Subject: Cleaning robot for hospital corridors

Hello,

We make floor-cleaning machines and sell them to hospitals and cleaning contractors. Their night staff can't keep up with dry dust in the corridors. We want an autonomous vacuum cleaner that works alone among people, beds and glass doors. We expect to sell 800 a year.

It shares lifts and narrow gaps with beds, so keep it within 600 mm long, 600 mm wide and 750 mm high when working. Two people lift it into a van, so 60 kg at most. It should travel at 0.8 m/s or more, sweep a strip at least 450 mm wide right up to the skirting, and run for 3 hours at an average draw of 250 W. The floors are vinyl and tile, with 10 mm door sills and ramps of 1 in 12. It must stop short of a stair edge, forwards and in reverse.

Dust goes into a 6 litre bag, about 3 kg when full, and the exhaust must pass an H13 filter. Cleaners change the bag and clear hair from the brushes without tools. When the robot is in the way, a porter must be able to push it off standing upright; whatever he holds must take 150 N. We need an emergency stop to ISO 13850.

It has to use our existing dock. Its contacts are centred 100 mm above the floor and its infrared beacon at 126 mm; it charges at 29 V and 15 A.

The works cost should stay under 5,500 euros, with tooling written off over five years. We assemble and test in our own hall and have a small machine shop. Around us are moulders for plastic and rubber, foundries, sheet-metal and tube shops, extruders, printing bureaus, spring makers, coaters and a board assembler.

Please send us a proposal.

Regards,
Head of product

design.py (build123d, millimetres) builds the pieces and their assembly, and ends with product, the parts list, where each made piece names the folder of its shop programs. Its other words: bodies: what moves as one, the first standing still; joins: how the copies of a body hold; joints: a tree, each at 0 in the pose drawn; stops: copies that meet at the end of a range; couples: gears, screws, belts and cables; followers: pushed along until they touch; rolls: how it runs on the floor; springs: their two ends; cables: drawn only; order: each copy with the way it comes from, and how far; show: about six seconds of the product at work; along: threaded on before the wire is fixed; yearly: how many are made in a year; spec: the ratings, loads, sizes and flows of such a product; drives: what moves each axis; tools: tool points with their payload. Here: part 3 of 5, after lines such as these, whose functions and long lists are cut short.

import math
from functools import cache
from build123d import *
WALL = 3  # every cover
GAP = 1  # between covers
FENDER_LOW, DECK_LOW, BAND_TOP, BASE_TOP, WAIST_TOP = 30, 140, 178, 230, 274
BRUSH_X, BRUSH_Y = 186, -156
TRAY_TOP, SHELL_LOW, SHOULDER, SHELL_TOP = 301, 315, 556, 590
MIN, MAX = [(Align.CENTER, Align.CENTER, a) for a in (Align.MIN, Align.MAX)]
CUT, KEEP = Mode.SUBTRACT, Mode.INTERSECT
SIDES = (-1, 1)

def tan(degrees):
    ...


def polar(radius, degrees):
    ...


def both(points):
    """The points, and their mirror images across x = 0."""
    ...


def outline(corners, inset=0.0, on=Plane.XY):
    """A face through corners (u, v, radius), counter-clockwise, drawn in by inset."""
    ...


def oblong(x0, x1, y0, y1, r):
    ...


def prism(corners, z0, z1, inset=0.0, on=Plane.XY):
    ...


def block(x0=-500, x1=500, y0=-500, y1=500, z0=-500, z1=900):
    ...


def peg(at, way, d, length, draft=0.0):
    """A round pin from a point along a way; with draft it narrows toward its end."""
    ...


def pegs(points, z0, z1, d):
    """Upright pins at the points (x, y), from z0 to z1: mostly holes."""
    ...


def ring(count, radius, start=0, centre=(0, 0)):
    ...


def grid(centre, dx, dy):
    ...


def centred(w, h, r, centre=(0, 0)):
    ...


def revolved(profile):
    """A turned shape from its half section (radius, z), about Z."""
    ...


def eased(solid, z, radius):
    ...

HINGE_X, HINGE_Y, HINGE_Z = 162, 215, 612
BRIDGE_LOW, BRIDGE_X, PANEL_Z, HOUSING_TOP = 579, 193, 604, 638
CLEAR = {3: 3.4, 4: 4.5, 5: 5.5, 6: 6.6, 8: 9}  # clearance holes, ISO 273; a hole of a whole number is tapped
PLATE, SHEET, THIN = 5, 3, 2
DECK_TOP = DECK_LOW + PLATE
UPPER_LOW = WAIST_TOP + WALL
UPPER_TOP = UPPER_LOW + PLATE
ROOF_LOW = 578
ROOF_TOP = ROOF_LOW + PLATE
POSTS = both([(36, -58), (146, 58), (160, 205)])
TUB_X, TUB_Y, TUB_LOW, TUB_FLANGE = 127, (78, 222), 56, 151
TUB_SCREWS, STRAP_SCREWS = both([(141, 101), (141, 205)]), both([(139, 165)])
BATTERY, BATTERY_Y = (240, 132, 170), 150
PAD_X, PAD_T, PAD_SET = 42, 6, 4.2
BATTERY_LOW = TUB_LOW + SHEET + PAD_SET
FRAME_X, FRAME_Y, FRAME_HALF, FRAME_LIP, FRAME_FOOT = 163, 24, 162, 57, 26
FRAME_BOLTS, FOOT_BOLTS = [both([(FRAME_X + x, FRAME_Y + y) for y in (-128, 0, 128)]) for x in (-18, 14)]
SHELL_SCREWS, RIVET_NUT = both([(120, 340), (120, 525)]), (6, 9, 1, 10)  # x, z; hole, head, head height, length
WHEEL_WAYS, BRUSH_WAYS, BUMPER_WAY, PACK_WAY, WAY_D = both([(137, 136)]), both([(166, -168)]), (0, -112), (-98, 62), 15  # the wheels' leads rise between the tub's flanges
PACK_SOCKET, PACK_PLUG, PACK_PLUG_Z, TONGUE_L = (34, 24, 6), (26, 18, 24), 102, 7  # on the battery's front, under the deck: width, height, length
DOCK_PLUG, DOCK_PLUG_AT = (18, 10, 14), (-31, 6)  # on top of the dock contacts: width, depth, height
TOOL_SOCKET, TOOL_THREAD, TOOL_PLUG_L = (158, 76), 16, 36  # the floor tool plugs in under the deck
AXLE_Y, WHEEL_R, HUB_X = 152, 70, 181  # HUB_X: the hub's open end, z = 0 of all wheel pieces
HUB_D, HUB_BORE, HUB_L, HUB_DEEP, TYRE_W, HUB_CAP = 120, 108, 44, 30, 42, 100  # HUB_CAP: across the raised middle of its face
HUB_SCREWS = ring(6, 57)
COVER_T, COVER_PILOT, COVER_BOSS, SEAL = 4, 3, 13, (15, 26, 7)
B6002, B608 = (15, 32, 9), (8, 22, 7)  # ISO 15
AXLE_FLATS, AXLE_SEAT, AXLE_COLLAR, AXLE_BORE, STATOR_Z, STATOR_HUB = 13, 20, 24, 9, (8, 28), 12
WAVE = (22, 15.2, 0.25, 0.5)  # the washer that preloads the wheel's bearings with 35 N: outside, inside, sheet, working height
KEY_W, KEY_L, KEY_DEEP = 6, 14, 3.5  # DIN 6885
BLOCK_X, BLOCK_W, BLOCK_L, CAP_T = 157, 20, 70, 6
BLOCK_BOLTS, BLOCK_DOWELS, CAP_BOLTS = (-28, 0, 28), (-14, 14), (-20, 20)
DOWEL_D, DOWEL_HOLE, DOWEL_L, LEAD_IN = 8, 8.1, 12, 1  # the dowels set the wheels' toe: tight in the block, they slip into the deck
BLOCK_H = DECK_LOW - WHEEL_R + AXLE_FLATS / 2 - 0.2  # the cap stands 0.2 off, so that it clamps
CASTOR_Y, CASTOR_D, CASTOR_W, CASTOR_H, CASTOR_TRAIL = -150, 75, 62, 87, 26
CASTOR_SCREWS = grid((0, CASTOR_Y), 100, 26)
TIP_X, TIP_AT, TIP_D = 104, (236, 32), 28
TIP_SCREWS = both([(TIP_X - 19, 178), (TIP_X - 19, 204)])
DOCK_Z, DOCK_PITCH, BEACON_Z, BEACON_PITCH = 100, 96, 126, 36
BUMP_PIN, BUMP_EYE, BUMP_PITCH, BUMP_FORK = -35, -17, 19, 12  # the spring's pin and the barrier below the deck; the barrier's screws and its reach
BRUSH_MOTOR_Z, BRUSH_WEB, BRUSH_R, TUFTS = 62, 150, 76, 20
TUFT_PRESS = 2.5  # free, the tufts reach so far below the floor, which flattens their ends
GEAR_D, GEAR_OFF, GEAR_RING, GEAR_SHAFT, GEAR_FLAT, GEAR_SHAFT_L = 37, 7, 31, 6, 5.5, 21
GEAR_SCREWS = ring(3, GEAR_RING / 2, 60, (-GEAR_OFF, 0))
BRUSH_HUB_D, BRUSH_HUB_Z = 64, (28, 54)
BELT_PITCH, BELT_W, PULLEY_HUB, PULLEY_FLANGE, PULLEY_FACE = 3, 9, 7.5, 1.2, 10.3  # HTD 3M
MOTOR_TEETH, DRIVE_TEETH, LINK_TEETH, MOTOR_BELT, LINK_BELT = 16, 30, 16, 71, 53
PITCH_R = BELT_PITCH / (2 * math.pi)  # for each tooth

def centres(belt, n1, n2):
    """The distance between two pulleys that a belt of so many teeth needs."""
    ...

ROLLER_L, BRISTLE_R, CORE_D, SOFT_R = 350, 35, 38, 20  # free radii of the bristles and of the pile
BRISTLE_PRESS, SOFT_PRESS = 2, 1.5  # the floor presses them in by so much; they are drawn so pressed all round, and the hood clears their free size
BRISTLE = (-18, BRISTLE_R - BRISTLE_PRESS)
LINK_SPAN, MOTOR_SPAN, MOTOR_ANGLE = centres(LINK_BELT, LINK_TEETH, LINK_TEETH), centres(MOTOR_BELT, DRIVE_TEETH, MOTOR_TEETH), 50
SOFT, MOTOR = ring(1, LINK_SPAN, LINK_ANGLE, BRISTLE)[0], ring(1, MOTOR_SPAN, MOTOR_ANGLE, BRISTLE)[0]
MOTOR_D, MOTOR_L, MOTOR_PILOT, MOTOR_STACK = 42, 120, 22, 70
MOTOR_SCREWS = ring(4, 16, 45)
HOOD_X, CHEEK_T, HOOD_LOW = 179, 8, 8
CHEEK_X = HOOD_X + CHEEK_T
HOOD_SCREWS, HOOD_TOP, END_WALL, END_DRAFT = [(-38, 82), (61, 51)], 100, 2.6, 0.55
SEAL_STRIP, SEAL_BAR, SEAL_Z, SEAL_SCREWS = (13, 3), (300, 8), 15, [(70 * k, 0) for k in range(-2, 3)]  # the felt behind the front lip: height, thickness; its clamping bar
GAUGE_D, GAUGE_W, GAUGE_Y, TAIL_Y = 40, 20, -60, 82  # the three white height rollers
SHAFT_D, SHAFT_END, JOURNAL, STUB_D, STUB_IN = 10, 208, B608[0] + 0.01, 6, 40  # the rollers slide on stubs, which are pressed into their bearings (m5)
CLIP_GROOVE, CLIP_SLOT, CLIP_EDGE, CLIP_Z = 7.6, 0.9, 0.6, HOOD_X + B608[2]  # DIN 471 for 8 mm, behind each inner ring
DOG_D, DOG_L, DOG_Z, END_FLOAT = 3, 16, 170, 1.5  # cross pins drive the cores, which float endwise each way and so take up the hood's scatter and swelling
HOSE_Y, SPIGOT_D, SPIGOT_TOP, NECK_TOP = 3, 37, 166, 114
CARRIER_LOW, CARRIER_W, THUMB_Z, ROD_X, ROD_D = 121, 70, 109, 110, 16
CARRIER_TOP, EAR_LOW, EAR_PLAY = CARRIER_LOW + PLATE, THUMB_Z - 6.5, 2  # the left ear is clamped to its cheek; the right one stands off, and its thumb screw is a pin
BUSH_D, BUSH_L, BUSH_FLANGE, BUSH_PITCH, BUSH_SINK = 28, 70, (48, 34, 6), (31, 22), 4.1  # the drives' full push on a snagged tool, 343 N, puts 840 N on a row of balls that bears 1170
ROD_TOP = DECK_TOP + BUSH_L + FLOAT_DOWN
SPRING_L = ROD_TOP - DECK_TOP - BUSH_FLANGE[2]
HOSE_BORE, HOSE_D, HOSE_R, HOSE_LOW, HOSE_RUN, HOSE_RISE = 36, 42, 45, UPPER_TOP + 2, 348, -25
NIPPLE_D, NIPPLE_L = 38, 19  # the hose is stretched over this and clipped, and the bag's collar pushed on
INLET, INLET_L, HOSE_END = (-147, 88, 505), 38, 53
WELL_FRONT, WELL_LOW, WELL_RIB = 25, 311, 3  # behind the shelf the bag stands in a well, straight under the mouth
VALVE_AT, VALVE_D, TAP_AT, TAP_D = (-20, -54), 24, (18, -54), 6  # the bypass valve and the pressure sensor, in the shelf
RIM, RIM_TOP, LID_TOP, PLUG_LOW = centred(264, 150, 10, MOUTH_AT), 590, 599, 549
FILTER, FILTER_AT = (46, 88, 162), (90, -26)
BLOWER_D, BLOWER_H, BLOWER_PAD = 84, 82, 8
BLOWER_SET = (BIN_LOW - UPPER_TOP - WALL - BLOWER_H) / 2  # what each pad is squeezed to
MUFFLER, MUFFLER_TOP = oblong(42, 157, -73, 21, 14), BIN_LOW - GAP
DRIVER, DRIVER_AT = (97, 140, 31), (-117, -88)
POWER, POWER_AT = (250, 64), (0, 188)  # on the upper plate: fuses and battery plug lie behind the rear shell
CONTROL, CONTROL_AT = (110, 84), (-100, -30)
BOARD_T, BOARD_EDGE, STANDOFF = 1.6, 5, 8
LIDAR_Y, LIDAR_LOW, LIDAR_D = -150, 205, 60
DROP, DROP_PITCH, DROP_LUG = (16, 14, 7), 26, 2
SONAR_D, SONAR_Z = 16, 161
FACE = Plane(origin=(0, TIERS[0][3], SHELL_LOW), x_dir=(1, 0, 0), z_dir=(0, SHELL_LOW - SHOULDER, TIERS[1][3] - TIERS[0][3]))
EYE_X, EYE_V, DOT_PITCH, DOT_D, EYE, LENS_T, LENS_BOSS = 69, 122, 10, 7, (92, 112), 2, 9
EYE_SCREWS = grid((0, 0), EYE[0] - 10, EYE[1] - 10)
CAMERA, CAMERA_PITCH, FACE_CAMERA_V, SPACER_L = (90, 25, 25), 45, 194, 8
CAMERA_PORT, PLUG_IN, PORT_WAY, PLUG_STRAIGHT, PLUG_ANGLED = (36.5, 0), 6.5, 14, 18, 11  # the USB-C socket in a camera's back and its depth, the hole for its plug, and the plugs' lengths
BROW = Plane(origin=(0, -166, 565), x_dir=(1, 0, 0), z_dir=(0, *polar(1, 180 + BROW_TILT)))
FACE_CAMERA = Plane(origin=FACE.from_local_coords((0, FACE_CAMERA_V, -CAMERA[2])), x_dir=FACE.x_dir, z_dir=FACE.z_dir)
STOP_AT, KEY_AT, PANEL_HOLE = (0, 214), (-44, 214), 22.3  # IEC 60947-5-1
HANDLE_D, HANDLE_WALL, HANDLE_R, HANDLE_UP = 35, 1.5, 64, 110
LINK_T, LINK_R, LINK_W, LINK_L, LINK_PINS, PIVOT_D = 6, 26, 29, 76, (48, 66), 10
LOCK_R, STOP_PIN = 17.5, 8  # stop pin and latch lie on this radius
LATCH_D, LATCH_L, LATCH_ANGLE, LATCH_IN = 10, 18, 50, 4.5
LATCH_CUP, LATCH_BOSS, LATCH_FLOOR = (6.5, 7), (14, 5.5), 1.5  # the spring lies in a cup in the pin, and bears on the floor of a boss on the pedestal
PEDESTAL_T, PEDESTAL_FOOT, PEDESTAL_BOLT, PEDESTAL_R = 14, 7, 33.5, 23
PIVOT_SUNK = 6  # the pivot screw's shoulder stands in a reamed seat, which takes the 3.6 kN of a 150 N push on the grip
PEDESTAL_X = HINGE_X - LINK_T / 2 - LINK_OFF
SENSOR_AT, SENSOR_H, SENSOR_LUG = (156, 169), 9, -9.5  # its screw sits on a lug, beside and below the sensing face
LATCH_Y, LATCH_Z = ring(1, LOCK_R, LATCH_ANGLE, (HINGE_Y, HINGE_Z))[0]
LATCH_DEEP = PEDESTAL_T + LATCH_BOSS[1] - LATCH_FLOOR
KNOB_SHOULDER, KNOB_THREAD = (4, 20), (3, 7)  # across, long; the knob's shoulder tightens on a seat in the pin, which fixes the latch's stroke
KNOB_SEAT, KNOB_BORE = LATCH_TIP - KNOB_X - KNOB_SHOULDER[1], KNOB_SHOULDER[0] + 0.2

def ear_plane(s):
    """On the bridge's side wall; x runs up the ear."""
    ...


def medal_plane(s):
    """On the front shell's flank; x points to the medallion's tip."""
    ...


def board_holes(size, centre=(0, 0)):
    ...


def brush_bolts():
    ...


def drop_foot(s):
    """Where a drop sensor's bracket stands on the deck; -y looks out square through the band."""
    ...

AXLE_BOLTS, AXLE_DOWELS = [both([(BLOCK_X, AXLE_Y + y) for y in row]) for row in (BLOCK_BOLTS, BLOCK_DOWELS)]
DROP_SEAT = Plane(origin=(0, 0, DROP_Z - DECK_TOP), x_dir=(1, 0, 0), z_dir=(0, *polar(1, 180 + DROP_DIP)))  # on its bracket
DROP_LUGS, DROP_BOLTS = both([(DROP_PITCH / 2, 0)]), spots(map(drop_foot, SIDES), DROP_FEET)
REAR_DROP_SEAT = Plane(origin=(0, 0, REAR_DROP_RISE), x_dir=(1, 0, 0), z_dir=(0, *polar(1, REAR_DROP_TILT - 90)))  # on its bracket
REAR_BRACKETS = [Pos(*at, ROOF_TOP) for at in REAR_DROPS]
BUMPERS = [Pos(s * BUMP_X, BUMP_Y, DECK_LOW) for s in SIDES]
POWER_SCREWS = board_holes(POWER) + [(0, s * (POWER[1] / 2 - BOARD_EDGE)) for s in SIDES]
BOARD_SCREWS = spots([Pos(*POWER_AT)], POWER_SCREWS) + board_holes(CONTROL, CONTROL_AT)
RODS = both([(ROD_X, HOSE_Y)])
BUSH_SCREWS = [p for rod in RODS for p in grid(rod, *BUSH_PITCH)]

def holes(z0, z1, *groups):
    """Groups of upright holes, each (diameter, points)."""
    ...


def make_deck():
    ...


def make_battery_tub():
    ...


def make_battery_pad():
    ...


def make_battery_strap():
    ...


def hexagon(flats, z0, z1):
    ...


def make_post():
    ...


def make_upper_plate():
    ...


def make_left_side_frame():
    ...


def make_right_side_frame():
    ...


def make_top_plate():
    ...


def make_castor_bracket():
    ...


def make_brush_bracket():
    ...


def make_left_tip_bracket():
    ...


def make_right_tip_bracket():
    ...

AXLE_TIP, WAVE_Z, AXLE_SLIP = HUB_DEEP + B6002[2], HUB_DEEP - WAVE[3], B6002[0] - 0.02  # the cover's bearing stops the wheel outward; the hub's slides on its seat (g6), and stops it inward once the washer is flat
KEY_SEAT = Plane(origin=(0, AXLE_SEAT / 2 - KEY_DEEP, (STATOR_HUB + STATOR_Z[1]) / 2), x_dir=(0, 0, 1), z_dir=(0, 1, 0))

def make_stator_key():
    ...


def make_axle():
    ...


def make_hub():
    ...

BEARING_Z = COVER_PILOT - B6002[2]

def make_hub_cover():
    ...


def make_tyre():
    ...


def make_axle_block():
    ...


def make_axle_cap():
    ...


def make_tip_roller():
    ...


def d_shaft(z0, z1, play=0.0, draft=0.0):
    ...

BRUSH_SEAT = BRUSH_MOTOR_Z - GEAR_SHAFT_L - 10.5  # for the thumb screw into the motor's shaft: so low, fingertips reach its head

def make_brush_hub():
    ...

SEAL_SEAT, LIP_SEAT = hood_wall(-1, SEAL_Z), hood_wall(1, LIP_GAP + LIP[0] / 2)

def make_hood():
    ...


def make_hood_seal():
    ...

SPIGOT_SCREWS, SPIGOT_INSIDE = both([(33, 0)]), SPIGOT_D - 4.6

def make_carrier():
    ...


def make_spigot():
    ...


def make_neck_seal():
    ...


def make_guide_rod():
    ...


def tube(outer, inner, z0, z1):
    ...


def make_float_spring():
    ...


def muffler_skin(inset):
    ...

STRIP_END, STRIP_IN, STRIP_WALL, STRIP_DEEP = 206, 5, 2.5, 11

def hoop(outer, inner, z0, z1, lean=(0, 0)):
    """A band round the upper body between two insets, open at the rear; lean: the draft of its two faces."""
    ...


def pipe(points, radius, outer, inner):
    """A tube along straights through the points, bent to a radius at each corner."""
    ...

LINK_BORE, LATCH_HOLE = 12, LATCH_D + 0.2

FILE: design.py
def make_hinge_link():
    with BuildPart() as link:
        with BuildSketch():
            Circle(LINK_R)
            add(outline(oblong(-LINK_L, 0, -LINK_W / 2, LINK_W / 2, 2)))
            Circle(LINK_BORE / 2, mode=CUT)
            SlotArc(Edge.make_three_point_arc(*[polar(LOCK_R, a - 90) for a in (0.4, HANDLE_UP / 2, HANDLE_UP)]), STOP_PIN + 0.2, mode=CUT)  # both stops; the upper one lies just past the latch
            with Locations(polar(LOCK_R, LATCH_ANGLE + HANDLE_UP)):
                Circle(LATCH_HOLE / 2, mode=CUT)  # the latch drops in when the handle is up
            with Locations(*[(-u, 0) for u in LINK_PINS]):
                Circle(2.5, mode=CUT)
        extrude(amount=LINK_T)
    return link.part


PEDESTAL_LOW = ROOF_TOP - HINGE_Z
PEDESTAL_HALF = [(PEDESTAL_BOLT + 6.5, PEDESTAL_LOW, 0), (PEDESTAL_BOLT + 6.5, PEDESTAL_LOW + PEDESTAL_FOOT, 1), (PEDESTAL_R, PEDESTAL_LOW + PEDESTAL_FOOT, 5.5), (PEDESTAL_R, PEDESTAL_R, 12)]
PEDESTAL_SIDE = PEDESTAL_HALF + [(-u, v, r) for u, v, r in PEDESTAL_HALF[::-1]]
LATCH_BORE = polar(LOCK_R, 180 - LATCH_ANGLE)  # used on the right side only


def make_pedestal():
    with BuildPart() as stand:
        add(prism(PEDESTAL_SIDE, -PEDESTAL_T, 0))
        add(pegs([LATCH_BORE], -PEDESTAL_T - LATCH_BOSS[1], -PEDESTAL_T, LATCH_BOSS[0]))
        add(holes(-PEDESTAL_T - LATCH_BOSS[1], 0, (8, [(0, 0)]), (CLEAR[4], [LATCH_BORE]), (STOP_PIN, [(0, -LOCK_R)])), mode=CUT)  # pivot, the latch's knob, stop pin
        add(pegs([(0, 0)], -PIVOT_SUNK, 0, PIVOT_D) + pegs([LATCH_BORE], -LATCH_DEEP, 0, LATCH_D), mode=CUT)
        add([peg((s * PEDESTAL_BOLT, PEDESTAL_LOW, -PEDESTAL_T / 2), (0, 1, 0), CLEAR[5], PEDESTAL_FOOT) for s in SIDES], mode=CUT)
    return stand.part


LATCH_R = LATCH_D / 2 - 0.03
LATCH_PROFILE = [(LATCH_R - 0.6, 0), (LATCH_R, 0.6), (LATCH_R, LATCH_L - 0.3), (LATCH_R - 0.3, LATCH_L)]


def make_latch_pin():
    with BuildPart() as pin:
        add(revolved([(0, 0), *LATCH_PROFILE, (0, LATCH_L)]))
        add(pegs([(0, 0)], 0, LATCH_L, KNOB_THREAD[0]) + pegs([(0, 0)], KNOB_SEAT, LATCH_L, KNOB_BORE) + pegs([(0, 0)], LATCH_L - LATCH_CUP[1], LATCH_L, LATCH_CUP[0]), mode=CUT)
    return pin.part


# ---------------------------------------------------------------- circuit boards, bare
def bare_board(size, screws):
    with BuildPart() as board:
        with BuildSketch():
            RectangleRounded(*size, 3)
            with Locations(*screws):
                Circle(1.6, mode=CUT)
        extrude(amount=BOARD_T)
    return board.part


def make_power_board():
    return bare_board(POWER, POWER_SCREWS)


def make_control_board():
    return bare_board(CONTROL, board_holes(CONTROL))


def make_eye_board():
    return bare_board(EYE, EYE_SCREWS)


# ---------------------------------------------------------------- standard parts
def turned(profile, *cuts):
    with BuildPart() as piece:
        add(revolved(profile))
        if cuts:
            add(list(cuts), mode=CUT)
    return piece.part


def shank(d, length):
    return [(0, -length), (0.39 * d, -length), (d / 2, 0.12 * d - length)]


HEADS = {3: (5.5, 2.5), 4: (7, 3), 5: (8.5, 4), 6: (10, 5), 8: (13, 6)}  # ISO 4762: across, key


@cache
def cap_screw(d, length):
    r, key = HEADS[d][0] / 2, HEADS[d][1]
    return turned([*shank(d, length), (d / 2, 0), (r, 0), (r, 0.9 * d), (0.9 * r, d), (0, d)], hexagon(key, 0.45 * d, d))


@cache
def button_screw(d, length):
    return turned([*shank(d, length), (d / 2, 0), (0.95 * d, 0), (0.95 * d, 0.08 * d), (0.75 * d, 0.36 * d), (0.4 * d, 0.55 * d), (0, 0.55 * d)], hexagon(0.65 * d, 0.15 * d, d))


@cache
def flat_screw(d, length):
    return turned([*shank(d, length), (d / 2, -0.62 * d), (1.12 * d, 0), (0, 0)], hexagon(0.65 * d, -0.44 * d, 0))


def tapping_screw(d, length):
    return turned([(0, -length), (0.1 * d, -length), (d / 2, 0.8 * d - length), (d / 2, 0), (0.95 * d, 0), (0.95 * d, 0.48 * d), (0.62 * d, 0.83 * d), (0, 0.83 * d)], block(-0.4, 0.4, -1.5, 1.5, 1.1), block(-1.5, 1.5, -0.4, 0.4, 1.1))


def shoulder_screw(d, length, thread, thread_l, head, head_h):
    """ISO 7379; the shoulder seats on z = 0."""
    return turned([*shank(thread, thread_l), (thread / 2, 0), (d / 2 - 0.02, 0), (d / 2 - 0.02, length), (head / 2, length), (head / 2, length + head_h - 0.5), (head / 2 - 0.5, length + head_h), (0, length + head_h)], hexagon(d / 2, length + 2, 99))


def slotted_shoulder_screw(length):
    """DIN 923, M6 with a shoulder of 8; this seats on z = 0."""
    return turned([*shank(6, 9), (3, 0), (3.98, 0), (3.98, length), (6.5, length), (6.5, length + 2.6), (6, length + 3.1), (0, length + 3.1)], block(-0.8, 0.8, z0=length + 1.5))


def chamfered(d, length, edge):
    """A dowel or a disc magnet."""
    return turned([(0, 0), (d / 2 - edge, 0), (d / 2, edge), (d / 2, length - edge), (d / 2 - edge, length), (0, length)])


def make_wave_washer():
    outer, inner, t, high = WAVE
    wave = (high - t) / 2
    rims = [Edge.make_spline([(*polar(d / 2, a), wave + polar(wave, 3 * a)[0]) for a in range(0, 360, 10)], periodic=True) for d in (inner, outer)]
    with BuildPart() as washer:
        extrude(Face.make_surface_from_curves(*rims), amount=t, dir=(0, 0, 1))
    return washer.part


def thumb_screw(d, length, high, rim, stud=None):
    """DIN 464; with a stud (thread, length) at its end, the shank is a plain shoulder."""
    end = [*shank(stud[0], length + stud[1]), (stud[0] / 2, -length), (d / 2, -length)] if stud else shank(d, length)
    return turned([*end, (d / 2, 0), (d, 0), (d, high - rim), (2 * d, high - rim), (2 * d, high - 0.5), (2 * d - 0.5, high), (0, high)], *pegs(ring(24, 2 * d + 0.3), high - rim, high, d / 4))


LOCK_NUTS = {3: (5.5, 2.4, 4), 6: (10, 5.2, 7), 5: (8, 4.7, 6.2), 10: (16, 8.4, 11.4)}  # ISO 10511: across flats, hexagon, all


def lock_nut(d):
    flats, high, top = LOCK_NUTS[d]
    with BuildPart() as nut:
        add([hexagon(flats, 0, high), revolved([(0, high), (0.47 * flats, high), (0.4 * flats, top), (0, top)])])
        Hole(d / 2)
    return nut.part


def make_rivet_nut():  # drawn before its neck is folded behind the sheet
    hole, head, high, length = RIVET_NUT
    return turned([(2, -length), (hole / 2, -length), (hole / 2, 0), (head / 2, 0), (head / 2, high), (2.35, high), (2.35, 4.5 - length), (2, 4.5 - length)])


def make_grooved_pin():
    r = STOP_PIN / 2
    return turned([(0, 0), (r - 0.4, 0), (r, 0.8), (r, 19.2), (r - 0.4, 20), (0, 20)], *pegs(ring(3, r, 30), 1, 10, 0.8))


def spring_pin(d, length):
    return tube(d, 0.6 * d, -length / 2, length / 2)


CLIP_T, CLIP_LUG, CLIP_B, CLIP_HOLE, CLIP_WIDE, CLIP_GAP = 0.8, 3.2, 1.5, 1.2, 2.4, 1.8  # DIN 471 for 8 mm: thickness, height of the lugs, back, plier holes, width of a lug, gap


def make_circlip():
    inner, lug = CLIP_GROOVE / 2, CLIP_GAP / 2 + CLIP_WIDE / 2
    with BuildPart() as clip:
        with BuildSketch() as flat:
            with Locations((0, 0.2 * CLIP_B)):
                Circle(inner + 0.8 * CLIP_B)
            with Locations(*both([(lug, -0.6 * inner)])):
                Rectangle(CLIP_WIDE, inner + CLIP_LUG, align=(Align.CENTER, Align.MAX))
            Circle(inner + CLIP_LUG, mode=KEEP)
            Circle(inner, mode=CUT)
            Rectangle(CLIP_GAP, inner + 2 * CLIP_LUG, align=(Align.CENTER, Align.MAX), mode=CUT)
            fillet(flat.vertices(), 0.15 * CLIP_B)
            with Locations(*both([(lug, -math.sqrt((inner + CLIP_LUG - CLIP_HOLE) ** 2 - lug**2))])):
                Circle(CLIP_HOLE / 2, mode=CUT)
        extrude(amount=CLIP_T)
    return clip.part


def make_guide_bush():
    long, wide, thick = BUSH_FLANGE
    screws = grid((0, 0), *BUSH_PITCH)
    with BuildPart() as bush:
        Cylinder(long / 2, thick, align=MIN)
        Box(long, wide, thick, align=MIN, mode=KEEP)
        Cylinder(BUSH_D / 2, BUSH_L, align=MIN)
        add(pegs([(0, 0)], 0, BUSH_L, ROD_D + 0.06) + pegs(screws, 0, thick, CLEAR[4]) + pegs(screws, thick - BUSH_SINK, thick, 7.5), mode=CUT)
    return bush.part


def make_standoff():
    with BuildPart() as standoff:
        add([hexagon(5.5, 0, STANDOFF), peg((0, 0, 0), (0, 0, -1), 3, PLATE)])
        add(peg((0, 0, STANDOFF), (0, 0, -1), 3, 6), mode=CUT)
    return standoff.part


def ball_row(size, room=0.0):
    """The balls of a deep groove bearing as one ring."""
    bore, outside, wide = size
    return Solid.make_torus((bore + outside) / 4, 0.14 * (outside - bore) + room, Plane.XY.offset(wide / 2))


def bearing_inner(size):
    with BuildPart() as race:
        add(tube(size[0] + 0.32 * (size[1] - size[0]), size[0], 0, size[2]))
        add(ball_row(size, 0.1), mode=CUT)
    return race.part


def bearing_outer(size):
    """With the balls and the seals, which lie a little below its faces."""
    bore, outside, wide = size
    seal, race = [(bore + share * (outside - bore)) / 2 for share in (0.32, 0.5)]
    with BuildPart() as bearing:
        add(turned([(seal + 0.1, 0.3), (race, 0.3), (race, 0), (outside / 2, 0), (outside / 2, wide), (race, wide), (race, wide - 0.3), (seal + 0.1, wide - 0.3)]))
        add(ball_row(size))
    return bearing.part


def make_shaft_seal():
    bore, outer, wide = SEAL[0] / 2, SEAL[1] / 2 + 0.1, SEAL[2]
    return turned([(bore + 0.6, 0), (outer, 0), (outer, wide - 0.5), (outer - 1.5, wide - 0.5), (outer - 1.5, 1.5), (bore + 2, 1.5), (bore + 2, wide - 2), (bore, wide - 2.5), (bore + 0.6, wide - 4)])


def bushing(hole, thick):
    """A rubber grommet for a cable's hole in a plate; its flange lies on z = 0."""
    r, inner = hole / 2, hole / 2 - 1.2
    return turned([(inner, -thick - 1.5), (r - 0.3, -thick - 1.5), (r + 0.6, -thick), (r + 0.2, -thick), (r + 0.2, 0), (r + 0.9, 0), (r + 0.9, 1), (inner + 0.5, 1), (inner, 0.5)])


PIVOT_BORE = 10  # shaft diameter
PIVOT_OD = 12  # housing bore
PIVOT_L = 7  # length in all, flange included
PIVOT_FLANGE = 18  # flange diameter
PIVOT_WALL = 1.0  # wall and flange thickness
PIVOT_CH = 0.6  # length of the 20 degree lead-in outside

def make_pivot_bush():
    lead = PIVOT_CH * math.tan(math.radians(20))
    with BuildPart() as bush:
        with Locations((0, 0, PIVOT_WALL - PIVOT_L)):
            Cylinder(PIVOT_OD / 2, PIVOT_L, align=(Align.CENTER, Align.CENTER, Align.MIN))
        chamfer(bush.edges().filter_by(GeomType.CIRCLE).sort_by(Axis.Z)[0], PIVOT_CH, lead, reference=bush.faces().filter_by(GeomType.CYLINDER)[0])
        Cylinder(PIVOT_FLANGE / 2, PIVOT_WALL, align=(Align.CENTER, Align.CENTER, Align.MIN))
        Cylinder(PIVOT_BORE / 2, 3 * PIVOT_L, mode=Mode.SUBTRACT)
        fillet(bush.edges().filter_by(GeomType.CIRCLE).group_by(Axis.Z)[-1].sort_by(SortBy.RADIUS)[0], 0.9 * PIVOT_WALL)  # the bend
        with Locations((0, -PIVOT_FLANGE / 2, 0)):
            Box(0.1 + 0.008 * PIVOT_OD, PIVOT_FLANGE, 3 * PIVOT_L, mode=Mode.SUBTRACT)  # the joint
    return bush.part


def make_stator():
    low, top = STATOR_Z
    with BuildPart() as stator:
        add(revolved([(AXLE_SEAT / 2, STATOR_HUB), (16, STATOR_HUB), (16, low + 7), (30, low + 7), (30, low), (35, low), (35, top), (30, top), (30, top - 7), (16, top - 7), (16, top), (AXLE_SEAT / 2, top)]))
        with Locations((0, 0, (low + top) / 2)):
            with PolarLocations(40, 27):
                Box(11, 6.5, top - low + 2)  # coils
            with PolarLocations(46.8, 27):
                Box(3, 9, top - low)  # pole shoes
        add(block(-KEY_W / 2, KEY_W / 2, 0, AXLE_SEAT / 2 - KEY_DEEP + KEY_W + 0.3), mode=CUT)
    return stator.part


def make_magnet_ring():
    with BuildPart() as rotor:
        add(tube(HUB_BORE - 0.1, 103, 6, HUB_DEEP))
        with Locations((0, 0, sum(STATOR_Z) / 2)):
            with PolarLocations(50.5, 30):
                Box(3, 9, STATOR_Z[1] - STATOR_Z[0])
    return rotor.part


def make_encoder_ring():
    return tube(66, 56, COVER_PILOT, COVER_PILOT + 1.5)


def make_encoder_head():
    with BuildPart() as head:
        add(block(27, 33, -6, 6, COVER_PILOT + 2.2, STATOR_Z[0]))
    return head.part


CASTOR_AXLE, CASTOR_GAP, CASTOR_STEM = CASTOR_D / 2 - CASTOR_H, 19, 20


def make_castor_stem():
    with BuildPart() as stem:
        add([peg((0, 0, 0), (0, 0, 1), 10, CASTOR_STEM), hexagon(16, -3, 0), peg((0, 0, 0), (0, 0, -1), 10, 37)])
    return stem.part


def make_castor_hood():
    with BuildPart() as hood:
        with BuildSketch(Plane.XZ):
            with Locations((CASTOR_TRAIL, CASTOR_AXLE)):
                Circle(CASTOR_D / 2 + 3)
                Rectangle(3 * CASTOR_D, 3 * CASTOR_D, rotation=35, align=(Align.CENTER, Align.MAX), mode=CUT)
        extrude(amount=CASTOR_W / 2 - 0.5, both=True)
        add([peg((0, 0, -3.2), (0, 0, -1), 22, 38), peg((CASTOR_TRAIL, -CASTOR_GAP / 2, CASTOR_AXLE), (0, 1, 0), 45, CASTOR_GAP)])
        add([peg((CASTOR_TRAIL, s * CASTOR_GAP / 2, CASTOR_AXLE), (0, s, 0), CASTOR_D + 2, CASTOR_W / 2) for s in SIDES], mode=CUT)
        add(peg((CASTOR_TRAIL, 4 - CASTOR_W / 2, CASTOR_AXLE), (0, 1, 0), 6, CASTOR_W - 8))
        add(peg((0, 0, 0), (0, 0, -1), 10.2, 37.2), mode=CUT)
    return hood.part


def make_castor_wheel():
    r, a, b = CASTOR_D / 2, CASTOR_GAP / 2 + 0.3, CASTOR_W / 2
    return turned([(3.1, a), (r - 2, a), (r, a + 2), (r, b - 2), (r - 2, b), (27, b), (27, b - 1.5), (9, b - 1.5), (9, b), (0, b), (0, b - 3.9), (3.1, b - 3.9)])


def make_gear_motor():
    """The shaft points down from the face at z = 0."""
    with BuildPart() as motor:
        with Locations((-GEAR_OFF, 0, 0)):
            Cylinder(GEAR_D / 2, 24, align=MIN)
            Cylinder(17.25, 55, align=MIN)
            Cylinder(5, 57.5, align=MIN)
            with Locations((0, -11, 55), (0, 11, 55)):
                Box(3, 0.5, 6, align=MIN)
        Cylinder(6, 6, align=MAX)
        add(pegs(GEAR_SCREWS, 0, 4, 3) + pegs([(0, 0)], -6, 6, GEAR_SHAFT + 0.06), mode=CUT)
    return motor.part


def make_gear_shaft():
    with BuildPart() as shaft:
        add([d_shaft(-GEAR_SHAFT_L, -8.5), peg((0, 0, -8.5), (0, 0, 1), GEAR_SHAFT, 14.4)])
        add(peg((0, 0, -GEAR_SHAFT_L), (0, 0, 1), 3, 8), mode=CUT)
    return shaft.part


def make_tufts():
    low, r = BRUSH_HUB_Z[0], BRUSH_HUB_D / 2
    root, tip = Vector(r - 7, 0, low - 1.5), Vector(BRUSH_R - 2.5, 0, 4.4 - TUFT_PRESS)
    with BuildPart() as tufts:
        add(revolved([(19, low - 6), (r, low - 6), (r, low), (r - 2.55, low), (r - 2.7, low + 5), (19, low + 5)]))
        with PolarLocations(0, TUFTS):
            add(Solid.make_cone(1.4, 4.6, (tip - root).length, Plane(origin=root - Vector(0, 0, 0.3), z_dir=tip - root)))
        split(bisect_by=Plane.XY.offset(0.05))
    return tufts.part


ROTOR_END = -14 - MOTOR_STACK


def make_roller_motor():
    with BuildPart() as motor:
        r = MOTOR_D / 2
        add(revolved([(2.55, 2), (MOTOR_PILOT / 2, 2), (MOTOR_PILOT / 2, 0), (r, 0), (r, -12), (r - 0.5, -12), (r - 0.5, 22 - MOTOR_L), (r, 22 - MOTOR_L), (r, 2 - MOTOR_L), (r - 2, -MOTOR_L),
                      (0, -MOTOR_L), (0, ROTOR_END - 8), (2.55, ROTOR_END - 8), (2.55, ROTOR_END - 1), (10.5, ROTOR_END - 1), (10.5, -13), (2.55, -13)]))
        add(pegs(MOTOR_SCREWS, -7, 0, 3), mode=CUT)
    return motor.part


def make_roller_rotor():
    end = SHAFT_END - HOOD_X
    return turned([(0, ROTOR_END - 7.8), (2.5, ROTOR_END - 7.8), (2.5, ROTOR_END), (10, ROTOR_END), (10, -14), (2.5, -14), (2.5, end), (0, end)], block(x0=2, z0=CHEEK_T + 2, z1=CHEEK_T + 8))


MOTOR_PULLEY, DRIVE_PULLEY, LINK_PULLEY = (MOTOR_TEETH, 5, 12, 18), (DRIVE_TEETH, STUB_D, 20, 32), (LINK_TEETH, STUB_D, 12, 18)  # teeth, bore, hub, flange
PULLEY_L, PULLEY_X, SET_Z, LAND = PULLEY_HUB + 2 * PULLEY_FLANGE + PULLEY_FACE, CHEEK_X + 1, 4, 0.38
BELT_X = PULLEY_X + PULLEY_HUB + PULLEY_FLANGE + PULLEY_FACE / 2


@cache
def pulley(teeth, bore, hub, flange):
    r, a, b = teeth * PITCH_R - LAND, PULLEY_HUB + PULLEY_FLANGE, PULLEY_L - PULLEY_FLANGE
    grooves = [Rot(Z=360 * k / teeth) * prism([(r - 1.28, -0.92, 0.85), (r + 0.3, -1.05, 0), (r + 0.3, 1.05, 0), (r - 1.28, 0.92, 0.85)], a, b) for k in range(teeth)]
    return turned([(bore / 2, 0), (hub / 2, 0), (hub / 2, PULLEY_HUB), (flange / 2, PULLEY_HUB), (flange / 2, a), (r, a), (r, b), (flange / 2, b), (flange / 2, PULLEY_L), (bore / 2, PULLEY_L)], *grooves, peg((0, 0, SET_Z), (1, 0, 0), 3, hub))


def make_set_screw():
    return turned([(0, -3), (1.1, -3), (1.5, -2.6), (1.5, 0), (0, 0)], hexagon(1.5, -1.5, 0))


def belt(teeth, n1, n2, turn=0.0):
    """Round pulley 1 at the origin and pulley 2 along x; a tooth lies so many degrees round from the back of pulley 1."""
    c, r1, r2 = centres(teeth, n1, n2), n1 * PITCH_R, n2 * PITCH_R
    a = math.asin((r1 - r2) / c)
    wrap, run = r1 * (math.pi / 2 + a), c * math.cos(a)

    def spot(s, out):
        s = (s + teeth * BELT_PITCH / 2) % (teeth * BELT_PITCH) - teeth * BELT_PITCH / 2
        side, s = math.copysign(1, s), abs(s)
        t = math.pi - min(s, wrap) / r1 - max(s - wrap - run, 0) / r2
        along = min(max(s - wrap, 0) / run, 1)
        radius = r1 + (r2 - r1) * along + out
        return c * along + radius * math.cos(t), side * radius * math.sin(t), 0

    tooth = [(-1.1, 0), (-0.65, 0.94), (-0.3, 1.15), (0.3, 1.15), (0.65, 0.94), (1.1, 0)]
    top = [spot(s, 0.8) for s in (-wrap, 0, wrap, wrap + run, teeth * BELT_PITCH / 2, -wrap - run)]
    back = Wire([Edge.make_three_point_arc(*top[:3]), Edge.make_line(*top[2:4]), Edge.make_three_point_arc(*top[3:]), Edge.make_line(top[5], top[0])])
    with BuildPart() as loop:
        extrude(Face(back, [Wire.make_polygon([spot((k + turn * n1 / 360) * BELT_PITCH + u, -LAND + 0.03 - deep) for k in range(teeth) for u, deep in tooth])]), amount=BELT_W / 2, both=True)
    return loop.part


CORE_BORE = SHAFT_D + 0.1


def dog_slots():
    """Across both ends of a roller's core, for the stubs' cross pins."""
    return [block(-30, 30, -DOG_D / 2 - 0.1, DOG_D / 2 + 0.1, *sorted((s * (DOG_Z - DOG_D / 2 - END_FLOAT), s * ROLLER_L))) for s in SIDES]


def roller_tufts():
    """Three V-shaped rows; their ends meet the floor first, and sweep the dirt to the middle."""
    return [Plane(origin=(0, 0, z), z_dir=(*polar(1, row - 0.6 * abs(z)), 0)) for row in (0, 120, 240) for z in range(-168, 169, 8)]


def make_bristle_tufts():
    with BuildPart() as tufts:
        add(tube(CORE_D - 6, CORE_D - 10, 5 - ROLLER_L / 2, ROLLER_L / 2 - 5))
        tuft = revolved([(0, CORE_D / 2 - 4.5), (1.5, CORE_D / 2 - 4.5), (1.5, CORE_D / 2), (3.2, BRISTLE_R - BRISTLE_PRESS - 0.2), (0, BRISTLE_R - BRISTLE_PRESS - 0.2)])
        add([seat * tuft for seat in roller_tufts()])
    return tufts.part


def make_bristle_core():
    r, half = CORE_D / 2, ROLLER_L / 2
    room = revolved([(SHAFT_D, 5 - half), (r - 3, 5 - half), (r - 3, half - 5), (SHAFT_D, half - 5)])
    return turned([(CORE_BORE / 2, -half), (r, -half), (r, half), (CORE_BORE / 2, half)], room, *dog_slots(), *[seat * peg((0, 0, r - 4), (0, 0, 1), 3.6, 5) for seat in roller_tufts()])


def make_soft_core():
    half = ROLLER_L / 2
    return turned([(CORE_BORE / 2, -half), (SOFT_R - 4, -half), (SOFT_R - 4, 4 - half), (SOFT_R - 5, 4 - half), (SOFT_R - 5, half - 4), (SOFT_R - 4, half - 4), (SOFT_R - 4, half), (CORE_BORE / 2, half)], *dog_slots())


def make_soft_pile():
    return tube(2 * (SOFT_R - SOFT_PRESS), 2 * SOFT_R - 10, 4 - ROLLER_L / 2, ROLLER_L / 2 - 4)


def case(size, r, feet=(), foot=(12, 2), hole=CLEAR[4]):
    """A housing that stands on z = 0, with lugs for the screws at feet."""
    with BuildPart() as unit:
        add(prism(centred(size[0], size[1], r), 0, size[2]))
        chamfer(unit.edges().group_by(Axis.Z)[-1], min(r / 3, 1.5))
        if feet:
            span = [2 * max(abs(p[k]) for p in feet) + foot[0] for k in (0, 1)]
            add(prism(centred(*span, 2), 0, foot[1]))
            add(pegs(feet, 0, size[2], hole), mode=CUT)
    return unit.part


def make_hose():
    x, _, z = INLET
    with BuildPart() as hose:
        add(pipe([(0, HOSE_Y, HOSE_LOW), (0, HOSE_Y, HOSE_RUN), (x, HOSE_RISE, HOSE_RUN), (x, HOSE_RISE, z), (x, HOSE_END, z)], HOSE_R, HOSE_D, HOSE_BORE))
    return hose.part


def make_hose_clip():
    r = HOSE_D / 2
    with BuildPart() as clip:
        add([tube(HOSE_D + 1.2, HOSE_D - 0.2, 0, 9), peg((-8, -r - 4, 4.5), (1, 0, 0), 8, 16), Plane(origin=(8, -r - 4, 4.5), z_dir=(1, 0, 0)) * hexagon(7, 0, 4)])
    return clip.part


def make_elbow():
    with BuildPart() as elbow:
        add(pipe([(0, HOSE_END - NIPPLE_L - INLET[1], 0), (0, 0, 0), (INLET_L, 0, 0)], 22, NIPPLE_D, NIPPLE_D - 4))
    return elbow.part


BAG, BAG_OFF = oblong(-115, 105, 30, 149, 22), 9  # full, it is drawn so far off the elbow and lifts straight through the mouth


def make_bag():
    low, top = WELL_LOW + WALL + WELL_RIB, PLUG_LOW - 1
    with BuildPart() as bag:
        for inset, mode in ((0, Mode.ADD), (1, CUT)):
            add(eased(eased(prism(BAG, low + inset, top - inset, inset), low + inset, 12 - inset), top - inset, 12 - inset), mode=mode)
        add(block(BAG[0][0] - 2, BAG[0][0], INLET[1] - 34, INLET[1] + 34, INLET[2] - 30, INLET[2] + 28))  # its collar
        add(peg(INLET, (1, 0, 0), NIPPLE_D - 0.8, 45), mode=CUT)
    return bag.part


def make_bypass_valve():
    """It hangs under the shelf; its sprung disc lifts when the suction passes its setting."""
    r = VALVE_D / 2 + 0.1
    return turned([(0, -12), (r + 3, -12), (r + 3, 0), (r, 0), (r, WALL + 3), (r - 1, WALL + 4), (r - 3, WALL + 4), (r - 3, WALL), (0, WALL)], *pegs(ring(6, 8), -12, -4, 6))


def make_pressure_sensor():
    with BuildPart() as sensor:
        add([prism(centred(22, 16, 2), -9, 0), peg((0, 0, 0), (0, 0, 1), TAP_D + 0.2, WALL + 4)])
        add(peg((0, 0, 0), (0, 0, 1), 2, WALL + 4), mode=CUT)
    return sensor.part


def make_muffler_foam():
    """It fills the muffler's open end, so that all the air passes through it."""
    with BuildPart() as foam:
        add(muffler_skin(WALL))
        add([block(x1=FILTER_AT[0] + FILTER[0] / 2), *pegs([FILTER_AT], UPPER_TOP, MUFFLER_TOP, BLOWER_D + 2 * GAP)], mode=CUT)
    return foam.part


def make_filter():
    w, d, h = FILTER
    with BuildPart() as cassette:
        add([prism(centred(w, d, 3), 0, h), revolved([(0, 0), (16.8, 0), (16.8, -WALL - 3), (15.2, -WALL - 4.5), (0, -WALL - 4.5)])])
        add([block(-w / 2, -w / 2 + 4, 4 - d / 2, d / 2 - 4, 4, h - 4), block(-2, w / 2 - 2, 2 - d / 2, d / 2 - 2, 2, h - 2), peg((0, 0, 12), (0, 0, -1), 29, 22)], mode=CUT)
        add([block(-w / 2, 0, y - 1.5, y + 1.5, 16, h - 4) for y in range(-36, 37, 6)], mode=CUT)  # between the pleats
    return cassette.part


def make_blower():
    r, h = BLOWER_D / 2, BLOWER_H
    ports = [Rot(Z=60 * k) * block(20, 60, -11, 11, 34, 46) for k in range(6)]
    return turned([(0, 0), (r - 4, 0), (r - 4, 48), (r, 52), (r, h - 3), (r - 3, h), (15, h), (15, h - 2), (r - 2, h - 4), (r - 2, 54), (r - 6, 50), (r - 6, 32), (24, 32), (24, 52), (4.05, 52), (4.05, 8), (0, 8)], *[p - peg((0, 0, 0), (0, 0, 1), 50, 60) for p in ports])


def make_impeller():
    with BuildPart() as wheel:
        add(revolved([(0, 8.2), (4, 8.2), (4, 58), (36, 58), (36, 59.5), (6, 59.5), (0, 68)]))
        with Locations((0, 0, 59.5)):
            with PolarLocations(23.5, 9):
                Box(23, 1, 12, rotation=(0, 0, 30), align=MIN)
    return wheel.part


PACK_PORT = Plane(origin=(PACK_WAY[0], -BATTERY[1] / 2 - PACK_SOCKET[2], PACK_PLUG_Z - BATTERY_LOW), x_dir=(1, 0, 0), z_dir=(0, -1, 0))  # on the battery
DOCK_BLOCK = (80, 34, 12)
DOCK_PORT = Plane(origin=(DOCK_PLUG_AT[0], -DOCK_BLOCK[1] / 2, DOCK_PLUG_AT[1]), x_dir=(1, 0, 0), z_dir=(0, -1, 0))  # on the dock contacts


def tongue(size):
    """What enters a socket; one corner is cut off, so that it goes in one way only."""
    w, h = size[0] / 2 - 2, size[1] / 2 - 2
    return prism([(-w, -h, 0), (w, -h, 0), (w, h - 3, 0), (w - 3, h, 0), (-w, h, 0)], -TONGUE_L, 0)


def keyed_plug(size):
    with BuildPart() as plug:
        add([case(size, 2), tongue(size)])
    return plug.part


def make_battery():
    with BuildPart() as battery:
        add([case(BATTERY, 6), PACK_PORT * prism(centred(*PACK_SOCKET[:2], 3), -PACK_SOCKET[2], 0)])
        add(PACK_PORT * tongue(PACK_PLUG), mode=CUT)
    return battery.part


def make_dock_contacts():
    with BuildPart() as contacts:
        add(case(DOCK_BLOCK, 3, both([(DOCK_PITCH / 2, 0)]), (14, 3), CLEAR[3]))
        add(DOCK_PORT * tongue(DOCK_PLUG), mode=CUT)
    return contacts.part


def make_drop_sensor():
    with BuildPart() as sensor:
        add(case(DROP, 2, DROP_LUGS, (7, DROP_LUG), CLEAR[3]))
        add(pegs(both([(2.5, 0)]), DROP[2] - 0.5, DROP[2], 4), mode=CUT)  # sender and receiver
    return sensor.part


def make_bumper_switch():
    with BuildPart() as barrier:
        add(case((13, 6, BUMP_FORK), 1, both([(BUMP_PITCH / 2, 0)]), (5.8, 2.5), CLEAR[3]))
        add(block(-2.5, 2.5, z0=3), mode=CUT)  # the vane enters here
    return barrier.part


def make_handle_sensor():
    with BuildPart() as sensor:
        add([case((10, 10, SENSOR_H), 2), prism(oblong(SENSOR_LUG - 3, 0, -3.5, 3.5, 1), 0, 2)])
        add(pegs([(SENSOR_LUG, 0)], 0, 2, CLEAR[3]), mode=CUT)
    return sensor.part


def make_tool_socket():
    """Its flange lies on the deck; the thread points down."""
    r = TOOL_THREAD / 2
    return turned([(0, 8), (r - 1, 8), (r - 1, 2.5), (r + 1.5, 2.5), (r + 1.5, 0), (r, 0), (r, -15), (6.5, -15), (6.5, -6), (0, -6)])


def make_tool_socket_nut():
    with BuildPart() as nut:
        add(hexagon(18, 0, 2.5))
        Hole(TOOL_THREAD / 2)
    return nut.part


def make_tool_plug():  # its ring and its body are drawn as one
    r = TOOL_THREAD / 2
    return turned([(0, 0), (6.4, 0), (6.4, 9), (r, 9), (r, 2.5), (r + 1.5, 2.5), (r + 1.5, 13), (r, 14), (r, TOOL_PLUG_L - 10), (5, TOOL_PLUG_L - 6), (5, TOOL_PLUG_L), (0, TOOL_PLUG_L)])


def make_driver():
    with BuildPart() as driver:
        add(case((DRIVER[0], DRIVER[1] - 22, DRIVER[2]), 3, grid((0, 0), 70, 132), (8, 2)))
        with Locations((0, 0, DRIVER[2])):
            with GridLocations(8, 0, 9, 1):
                Box(4, DRIVER[1] - 40, 6, align=MAX, mode=CUT)
    return driver.part


def make_lidar():
    with BuildPart() as lidar:
        add(prism(centred(LIDAR_D - 4, LIDAR_D - 4, 8), 0, 14))
        r = LIDAR_D / 2
        add(revolved([(0, 14), (r, 14), (r, 34), (r - 2, 35), (r - 3, 53), (r - 1, 54), (r - 1, 59), (r - 4, 62), (0, 62)]))
        add(pegs(grid((0, 0), 40, 40), 0, 6, 3), mode=CUT)
    return lidar.part


def make_sonar():
    return turned([(0, -18), (SONAR_D / 2 - 0.3, -18), (SONAR_D / 2 - 0.3, -7), (SONAR_D / 2 + 0.7, -4.5), (SONAR_D / 2 + 0.2, -4.5), (SONAR_D / 2 + 0.2, 0.3), (SONAR_D / 2 + 1.5, 0.3), (SONAR_D / 2 + 1, 1.5), (6, 1.5), (6, 0.8), (0, 0.8)])


def usb_tongue():
    return prism(centred(8.3, 2.5, 1.2), 0, PLUG_IN)  # USB Type-C


def camera_plug(length):
    with BuildPart() as plug:
        add([usb_tongue(), prism(centred(12.3, 6.5, 2), -length, 0)])
    return plug.part


def make_camera():
    with BuildPart() as camera:
        add(case(CAMERA, 6))
        add(pegs(both([(CAMERA_PITCH / 2, 0)]), 0, 5, 3) + pegs([(-31, 0), (19, 0), (33, 0)], CAMERA[2] - 1, CAMERA[2], 9) + pegs([(-6, 0)], CAMERA[2] - 1, CAMERA[2], 13), mode=CUT)
        add(Pos(*CAMERA_PORT) * usb_tongue(), mode=CUT)
    return camera.part


def make_speaker():
    return turned([(23, 0), (25, 0), (25, -2.5), (14, -7), (11, -7), (11, -13), (0, -13), (0, -3), (7, -5)])


def make_led_tape():
    inner = STRIP_IN + STRIP_DEEP - STRIP_WALL - 0.2
    with BuildPart() as tape:
        add(hoop(inner - 1.6, inner - 0.02, TRAY_TOP + STRIP_WALL, TRAY_TOP + STRIP_WALL + 10, (0.8, 0.8)))
        add(block(y0=STRIP_END - 6), mode=CUT)
    return tape.part


def make_stop_body():
    return turned([(0, -13), (11, -13), (11, 0), (14.75, 0), (14.75, 10), (13.75, 11), (9.2, 11), (9.2, 5), (0, 5)])


def make_stop_head():
    with BuildPart() as head:
        with Locations((0, 0, 20)):
            Cylinder(15, 14, align=MIN)
        fillet(head.edges().group_by(Axis.Z)[-1], 7)
        add(peg((0, 0, 10.2), (0, 0, 1), 18, 10))
    return head.part


def make_switch_contacts():
    with BuildPart() as contacts:
        add([prism(centred(30, 30, 2), -16, 0), block(-10, 10, -19, 19, -42, -16)])
        add([block(x - 2.2, x + 2.2, y - 6, y + 6, -37, -32.5) for x, y in grid((0, 0), 10, 38)] + pegs([(0, 0)], -12.5, 0, 22), mode=CUT)
    return contacts.part


def make_key_body():
    return turned([(0, -13), (11, -13), (11, 0), (15, 0), (15, 5.5), (13.5, 7), (9.65, 7), (9.65, 1), (0, 1)])


def make_key():
    with BuildPart() as key:
        add([peg((0, 0, 1.1), (0, 0, 1), 19, 7), block(-1, 1, -4, 4, 8, 12), prism(centred(22, 17, 6, (0, 19.5)), -1.5, 1.5, on=Plane.YZ)])
        add(peg((-2, 0, 23), (1, 0, 0), 5, 4), mode=CUT)
    return key.part


# ---------------------------------------------------------------- places
UP, DOWN = (0, 0, 1), (0, 0, -1)


def at(point, way=UP, x=None):
    """The place whose z axis points along way."""
    return Plane(origin=point, x_dir=x, z_dir=way).location


def over(points, z, way=UP):
    return [at((x, y, z), way) for x, y in points]


def across(s, x, point, turn=0.0):
    """On an axis through the point (y, z), facing side s; its x axis lies turn degrees up from +y."""
    return at((s * x, *point), (s, 0, 0), (0, *polar(1, turn)))


def sideways(x):
    """For pieces that are drawn as seen from the robot's left."""
    return Plane.YZ.offset(x).location


WHEELS = [across(s, HUB_X, (AXLE_Y, WHEEL_R)) for s in SIDES]
BRUSHES = [Pos(s * BRUSH_X, BRUSH_Y) * Rot(Z=90 - 90 * s) for s in SIDES]
CASTOR = Pos(0, CASTOR_Y, CASTOR_H) * Rot(Z=-90)
EYES = [FACE.location * Pos(s * EYE_X, EYE_V, -WALL) for s in SIDES]
EARS = [ear_plane(s).location for s in SIDES]
PODS = [BROW.location] + [ear * Pos(Z=SHEET) for ear in EARS]
MEDALS, MEDAL_SEAT = [medal_plane(s).location for s in SIDES], WALL + 0.05
PIVOTS = [across(s, PEDESTAL_X, (HINGE_Y, HINGE_Z), 90 - 90 * s) for s in SIDES]
BRISTLE_TURN, MOTOR_TURN, SOFT_TURN = MOTOR_ANGLE + 180, MOTOR_ANGLE + 180 / MOTOR_TEETH, MOTOR_ANGLE + 180 / LINK_TEETH  # grooves meet the belts' teeth
PULLEY_SEATS = [(across(1, PULLEY_X, MOTOR, MOTOR_TURN), MOTOR_PULLEY), (across(1, PULLEY_X, BRISTLE, BRISTLE_TURN), DRIVE_PULLEY),
                (across(-1, PULLEY_X, BRISTLE, BRISTLE_TURN), LINK_PULLEY), (across(-1, PULLEY_X, SOFT, SOFT_TURN), LINK_PULLEY)]
STUBS = [across(s, 0, axis, turn) for axis, turn in ((BRISTLE, BRISTLE_TURN), (SOFT, SOFT_TURN)) for s in SIDES]
HOOD_SEATS = {s: [across(-s, END_WALL + (HOOD_TOP - p[1]) * tan(END_DRAFT) - HOOD_X, p) for p in HOOD_SCREWS] for s in SIDES}
BOARD_POSTS = over(BOARD_SCREWS, UPPER_TOP)
BLOWER_LOW, BLOWER_SINK = UPPER_TOP + WALL + BLOWER_SET, (BLOWER_PAD - BLOWER_SET) / 2
ROLLERS = [across(1, 0, BRISTLE, BRISTLE_TURN), across(1, 0, SOFT, SOFT_TURN)]
SHELL_SEATS = [[at((x, FRAME_Y + s * FRAME_HALF, z), (0, s, 0)) for x, z in SHELL_SCREWS] for s in SIDES]
LATCH, WASHER_T = (LATCH_Y, LATCH_Z), 1.6
DOCK, BEACON = [at((0, TUB_Y[1], z), (0, 1, 0), (1, 0, 0)) for z in (DOCK_Z, BEACON_Z)]
DROPS = [drop_foot(s) * DROP_SEAT.location for s in SIDES] + [bracket * REAR_DROP_SEAT.location for bracket in REAR_BRACKETS]
PACK = Pos(0, BATTERY_Y, BATTERY_LOW)
BARRIERS, BUMP_PINS = [[b * at((0, 0, z), (0, -1, 0), (1, 0, 0)) for b in BUMPERS] for z in (BUMP_EYE, BUMP_PIN)]
PORTS = [camera * Pos(*CAMERA_PORT) for camera in (*PODS, FACE_CAMERA.location)]
TOOL_PLUG = at((*TOOL_SOCKET, DECK_TOP - 6), DOWN)
STOP, KEY = Pos(*STOP_AT, PANEL_Z + 1), Pos(*KEY_AT, PANEL_Z)


def placed(piece, places):
    return [place * piece for place in places]


if __name__ == "__main__":
    assembly = Compound(children=[
        Pos(Z=DECK_LOW) * make_deck(),  # Deck-1
        make_battery_tub(),  # Battery tub-1
        *placed(cap_screw(5, 8), over(TUB_SCREWS, DECK_LOW - SHEET, DOWN)),  # Tub screw
        *placed(make_battery_pad(), over(both([(PAD_X, BATTERY_Y)]), TUB_LOW + SHEET)),  # Battery pad
        PACK * make_battery(),  # Battery-1
        PACK * PACK_PORT.location * keyed_plug(PACK_PLUG),  # Battery plug-1
        Pos(0, STRAP_SCREWS[0][1], DECK_TOP) * make_battery_strap(),  # Battery strap-1
        *placed(cap_screw(4, 6), over(STRAP_SCREWS, DECK_TOP + THIN)),  # Strap screw
        DOCK * make_dock_contacts(),  # Dock contacts-1
        DOCK * DOCK_PORT.location * keyed_plug(DOCK_PLUG),  # Dock plug-1
        *placed(cap_screw(3, 6), [DOCK * p for p in over(both([(DOCK_PITCH / 2, 0)]), 3)]),  # Dock screw
        BEACON * case((24, 14, 10), 2, both([(BEACON_PITCH / 2, 0)]), (8, 3), CLEAR[3]),  # Dock receiver-1
        *placed(cap_screw(3, 6), [BEACON * p for p in over(both([(BEACON_PITCH / 2, 0)]), 3)]),  # Receiver screw
        *placed(make_post(), over(POSTS, DECK_TOP)),  # Post
        *placed(cap_screw(6, 16), over(POSTS, DECK_LOW, DOWN)),  # Post foot bolt
        *placed(cap_screw(6, 16), over(POSTS, UPPER_TOP)),  # Post head bolt
        Pos(Z=UPPER_LOW) * make_upper_plate(),  # Upper plate-1
        Pos(FRAME_X, FRAME_Y, UPPER_TOP) * make_left_side_frame(),  # Left side frame-1
        Pos(-FRAME_X, FRAME_Y, UPPER_TOP) * make_right_side_frame(),  # Right side frame-1
        *placed(button_screw(5, 8), over(FOOT_BOLTS, UPPER_TOP + SHEET)),  # Frame foot screw
        Pos(Z=ROOF_LOW) * make_top_plate(),  # Top plate-1
        *placed(button_screw(5, 8), over(FRAME_BOLTS, ROOF_LOW - SHEET, DOWN)),  # Frame head screw
        *placed(make_rivet_nut(), SHELL_SEATS[0] + SHELL_SEATS[1]),  # Rivet nut
        *placed(make_axle_block(), [Pos(s * BLOCK_X, AXLE_Y, DECK_LOW - BLOCK_H) * Rot(Z=90) for s in SIDES]),  # Axle block
        *placed(chamfered(DOWEL_D, DOWEL_L, 0.8), over(AXLE_DOWELS, DECK_TOP - DOWEL_L)),  # Block dowel
        *placed(cap_screw(6, 16), over(AXLE_BOLTS, DECK_TOP)),  # Block bolt
        *placed(make_axle_cap(), [Pos(s * BLOCK_X, AXLE_Y, WHEEL_R - AXLE_FLATS / 2 - CAP_T) * Rot(Z=90) for s in SIDES]),  # Axle cap
        *placed(cap_screw(6, 16), over(both([(BLOCK_X, AXLE_Y + y) for y in CAP_BOLTS]), WHEEL_R - AXLE_FLATS / 2 - CAP_T, DOWN)),  # Cap bolt
        *placed(make_axle(), WHEELS),  # Axle
        *placed(make_stator_key(), [w * KEY_SEAT.location for w in WHEELS]),  # Stator key
        *placed(make_stator(), WHEELS),  # Wheel stator
        *placed(make_magnet_ring(), WHEELS),  # Wheel rotor
        *placed(make_encoder_head(), WHEELS),  # Encoder head
        *placed(make_encoder_ring(), WHEELS),  # Encoder ring
        *placed(make_hub(), WHEELS),  # Hub
        *placed(make_hub_cover(), WHEELS),  # Hub cover
        *placed(make_tyre(), WHEELS),  # Tyre
        *placed(bearing_inner(B6002), [w * Pos(Z=z) for w in WHEELS for z in (BEARING_Z, HUB_DEEP)]),  # Wheel bearing inner
        *placed(bearing_outer(B6002), [w * Pos(Z=z) for w in WHEELS for z in (BEARING_Z, HUB_DEEP)]),  # Wheel bearing outer
        *placed(make_wave_washer(), [w * Pos(Z=WAVE_Z) for w in WHEELS]),  # Wave washer
        *placed(make_shaft_seal(), [w * Pos(Z=-COVER_BOSS) for w in WHEELS]),  # Wheel seal
        *placed(cap_screw(3, 10), [w * p for w in WHEELS for p in over(HUB_SCREWS, -COVER_T, DOWN)]),  # Hub screw
        Pos(0, CASTOR_Y, CASTOR_H) * make_castor_bracket(),  # Castor bracket-1
        *placed(button_screw(5, 10), over(CASTOR_SCREWS, DECK_LOW - PLATE, DOWN)),  # Castor screw
        CASTOR * make_castor_stem(),  # Castor stem-1
        CASTOR * make_castor_hood(),  # Castor hood-1
        *placed(make_castor_wheel(), [at((0, CASTOR_Y - CASTOR_TRAIL, CASTOR_D / 2), (s, 0, 0)) for s in SIDES]),  # Castor wheel
        CASTOR * Pos(Z=PLATE) * lock_nut(10),  # Castor nut-1
        make_left_tip_bracket(),  # Left tip bracket-1
        make_right_tip_bracket(),  # Right tip bracket-1
        *placed(button_screw(5, 14), over(TIP_SCREWS, TUB_LOW + SHEET)),  # Tip screw
        *placed(lock_nut(5), over(TIP_SCREWS, TUB_LOW - SHEET, DOWN)),  # Tip nut
        *placed(make_tip_roller(), [across(s, TIP_X + 0.2, TIP_AT) for s in SIDES]),  # Tip roller
        *placed(shoulder_screw(8, GAUGE_W, 6, 11, 13, 5.5), [across(s, TIP_X, TIP_AT) for s in SIDES]),  # Tip axle
        *placed(lock_nut(6), [across(-s, SHEET - TIP_X, TIP_AT) for s in SIDES]),  # Tip axle nut
        *placed(make_brush_bracket(), [b * Pos(Z=BRUSH_MOTOR_Z) for b in BRUSHES]),  # Brush bracket

        *placed(cap_screw(4, 6), over(brush_bolts(), DECK_LOW - THIN, DOWN)),  # Brush bracket screw
        *placed(make_gear_motor(), [b * Pos(Z=BRUSH_MOTOR_Z) for b in BRUSHES]),  # Brush motor
        *placed(make_gear_shaft(), [b * Pos(Z=BRUSH_MOTOR_Z) for b in BRUSHES]),  # Brush shaft
        *placed(button_screw(3, 5), [b * p for b in BRUSHES for p in over(GEAR_SCREWS, BRUSH_MOTOR_Z - THIN, DOWN)]),  # Brush motor screw
        *placed(make_brush_hub(), BRUSHES),  # Brush hub
        *placed(make_tufts(), BRUSHES),  # Brush tufts
        *placed(thumb_screw(3, 16, 7.5, 2.5), [b * at((0, 0, BRUSH_SEAT), DOWN) for b in BRUSHES]),  # Brush screw
        Pos(0, HOSE_Y, CARRIER_LOW) * make_carrier(),  # Carrier-1
        Pos(0, HOSE_Y, CARRIER_LOW) * make_spigot(),  # Spigot-1
        *placed(button_screw(4, 8), [Pos(0, HOSE_Y) * p for p in over(SPIGOT_SCREWS, CARRIER_LOW - WALL, DOWN)]),  # Spigot screw
        Pos(0, HOSE_Y, CARRIER_LOW - WALL - PAD_T) * make_neck_seal(),  # Neck seal-1
        *placed(make_guide_bush(), over(RODS, DECK_TOP)),  # Guide bush
        *placed(cap_screw(4, 6), over(BUSH_SCREWS, DECK_TOP + BUSH_FLANGE[2] - BUSH_SINK)),  # Bush screw
        *placed(make_guide_rod(), over(RODS, CARRIER_TOP)),  # Guide rod
        *placed(make_float_spring(), over(RODS, ROD_TOP - SPRING_L)),  # Float spring
        *placed(cap_screw(8, 20), over(RODS, CARRIER_LOW, DOWN)),  # Rod screw
        *placed(tube(40, 8.4, 0, 1.5), over(RODS, ROD_TOP)),  # Spring seat
        *placed(cap_screw(8, 12), over(RODS, ROD_TOP + 1.5)),  # Seat screw
        *placed(thumb_screw(6, 16, 15, 5), [across(s, CHEEK_X + PLATE + EAR_PLAY * (s < 0), (HOSE_Y, THUMB_Z)) for s in SIDES]),  # Thumb screw
        make_hood(),  # Hood-1
        SEAL_SEAT.offset(-SEAL_STRIP[1]).location * make_hood_seal(),  # Hood seal-1
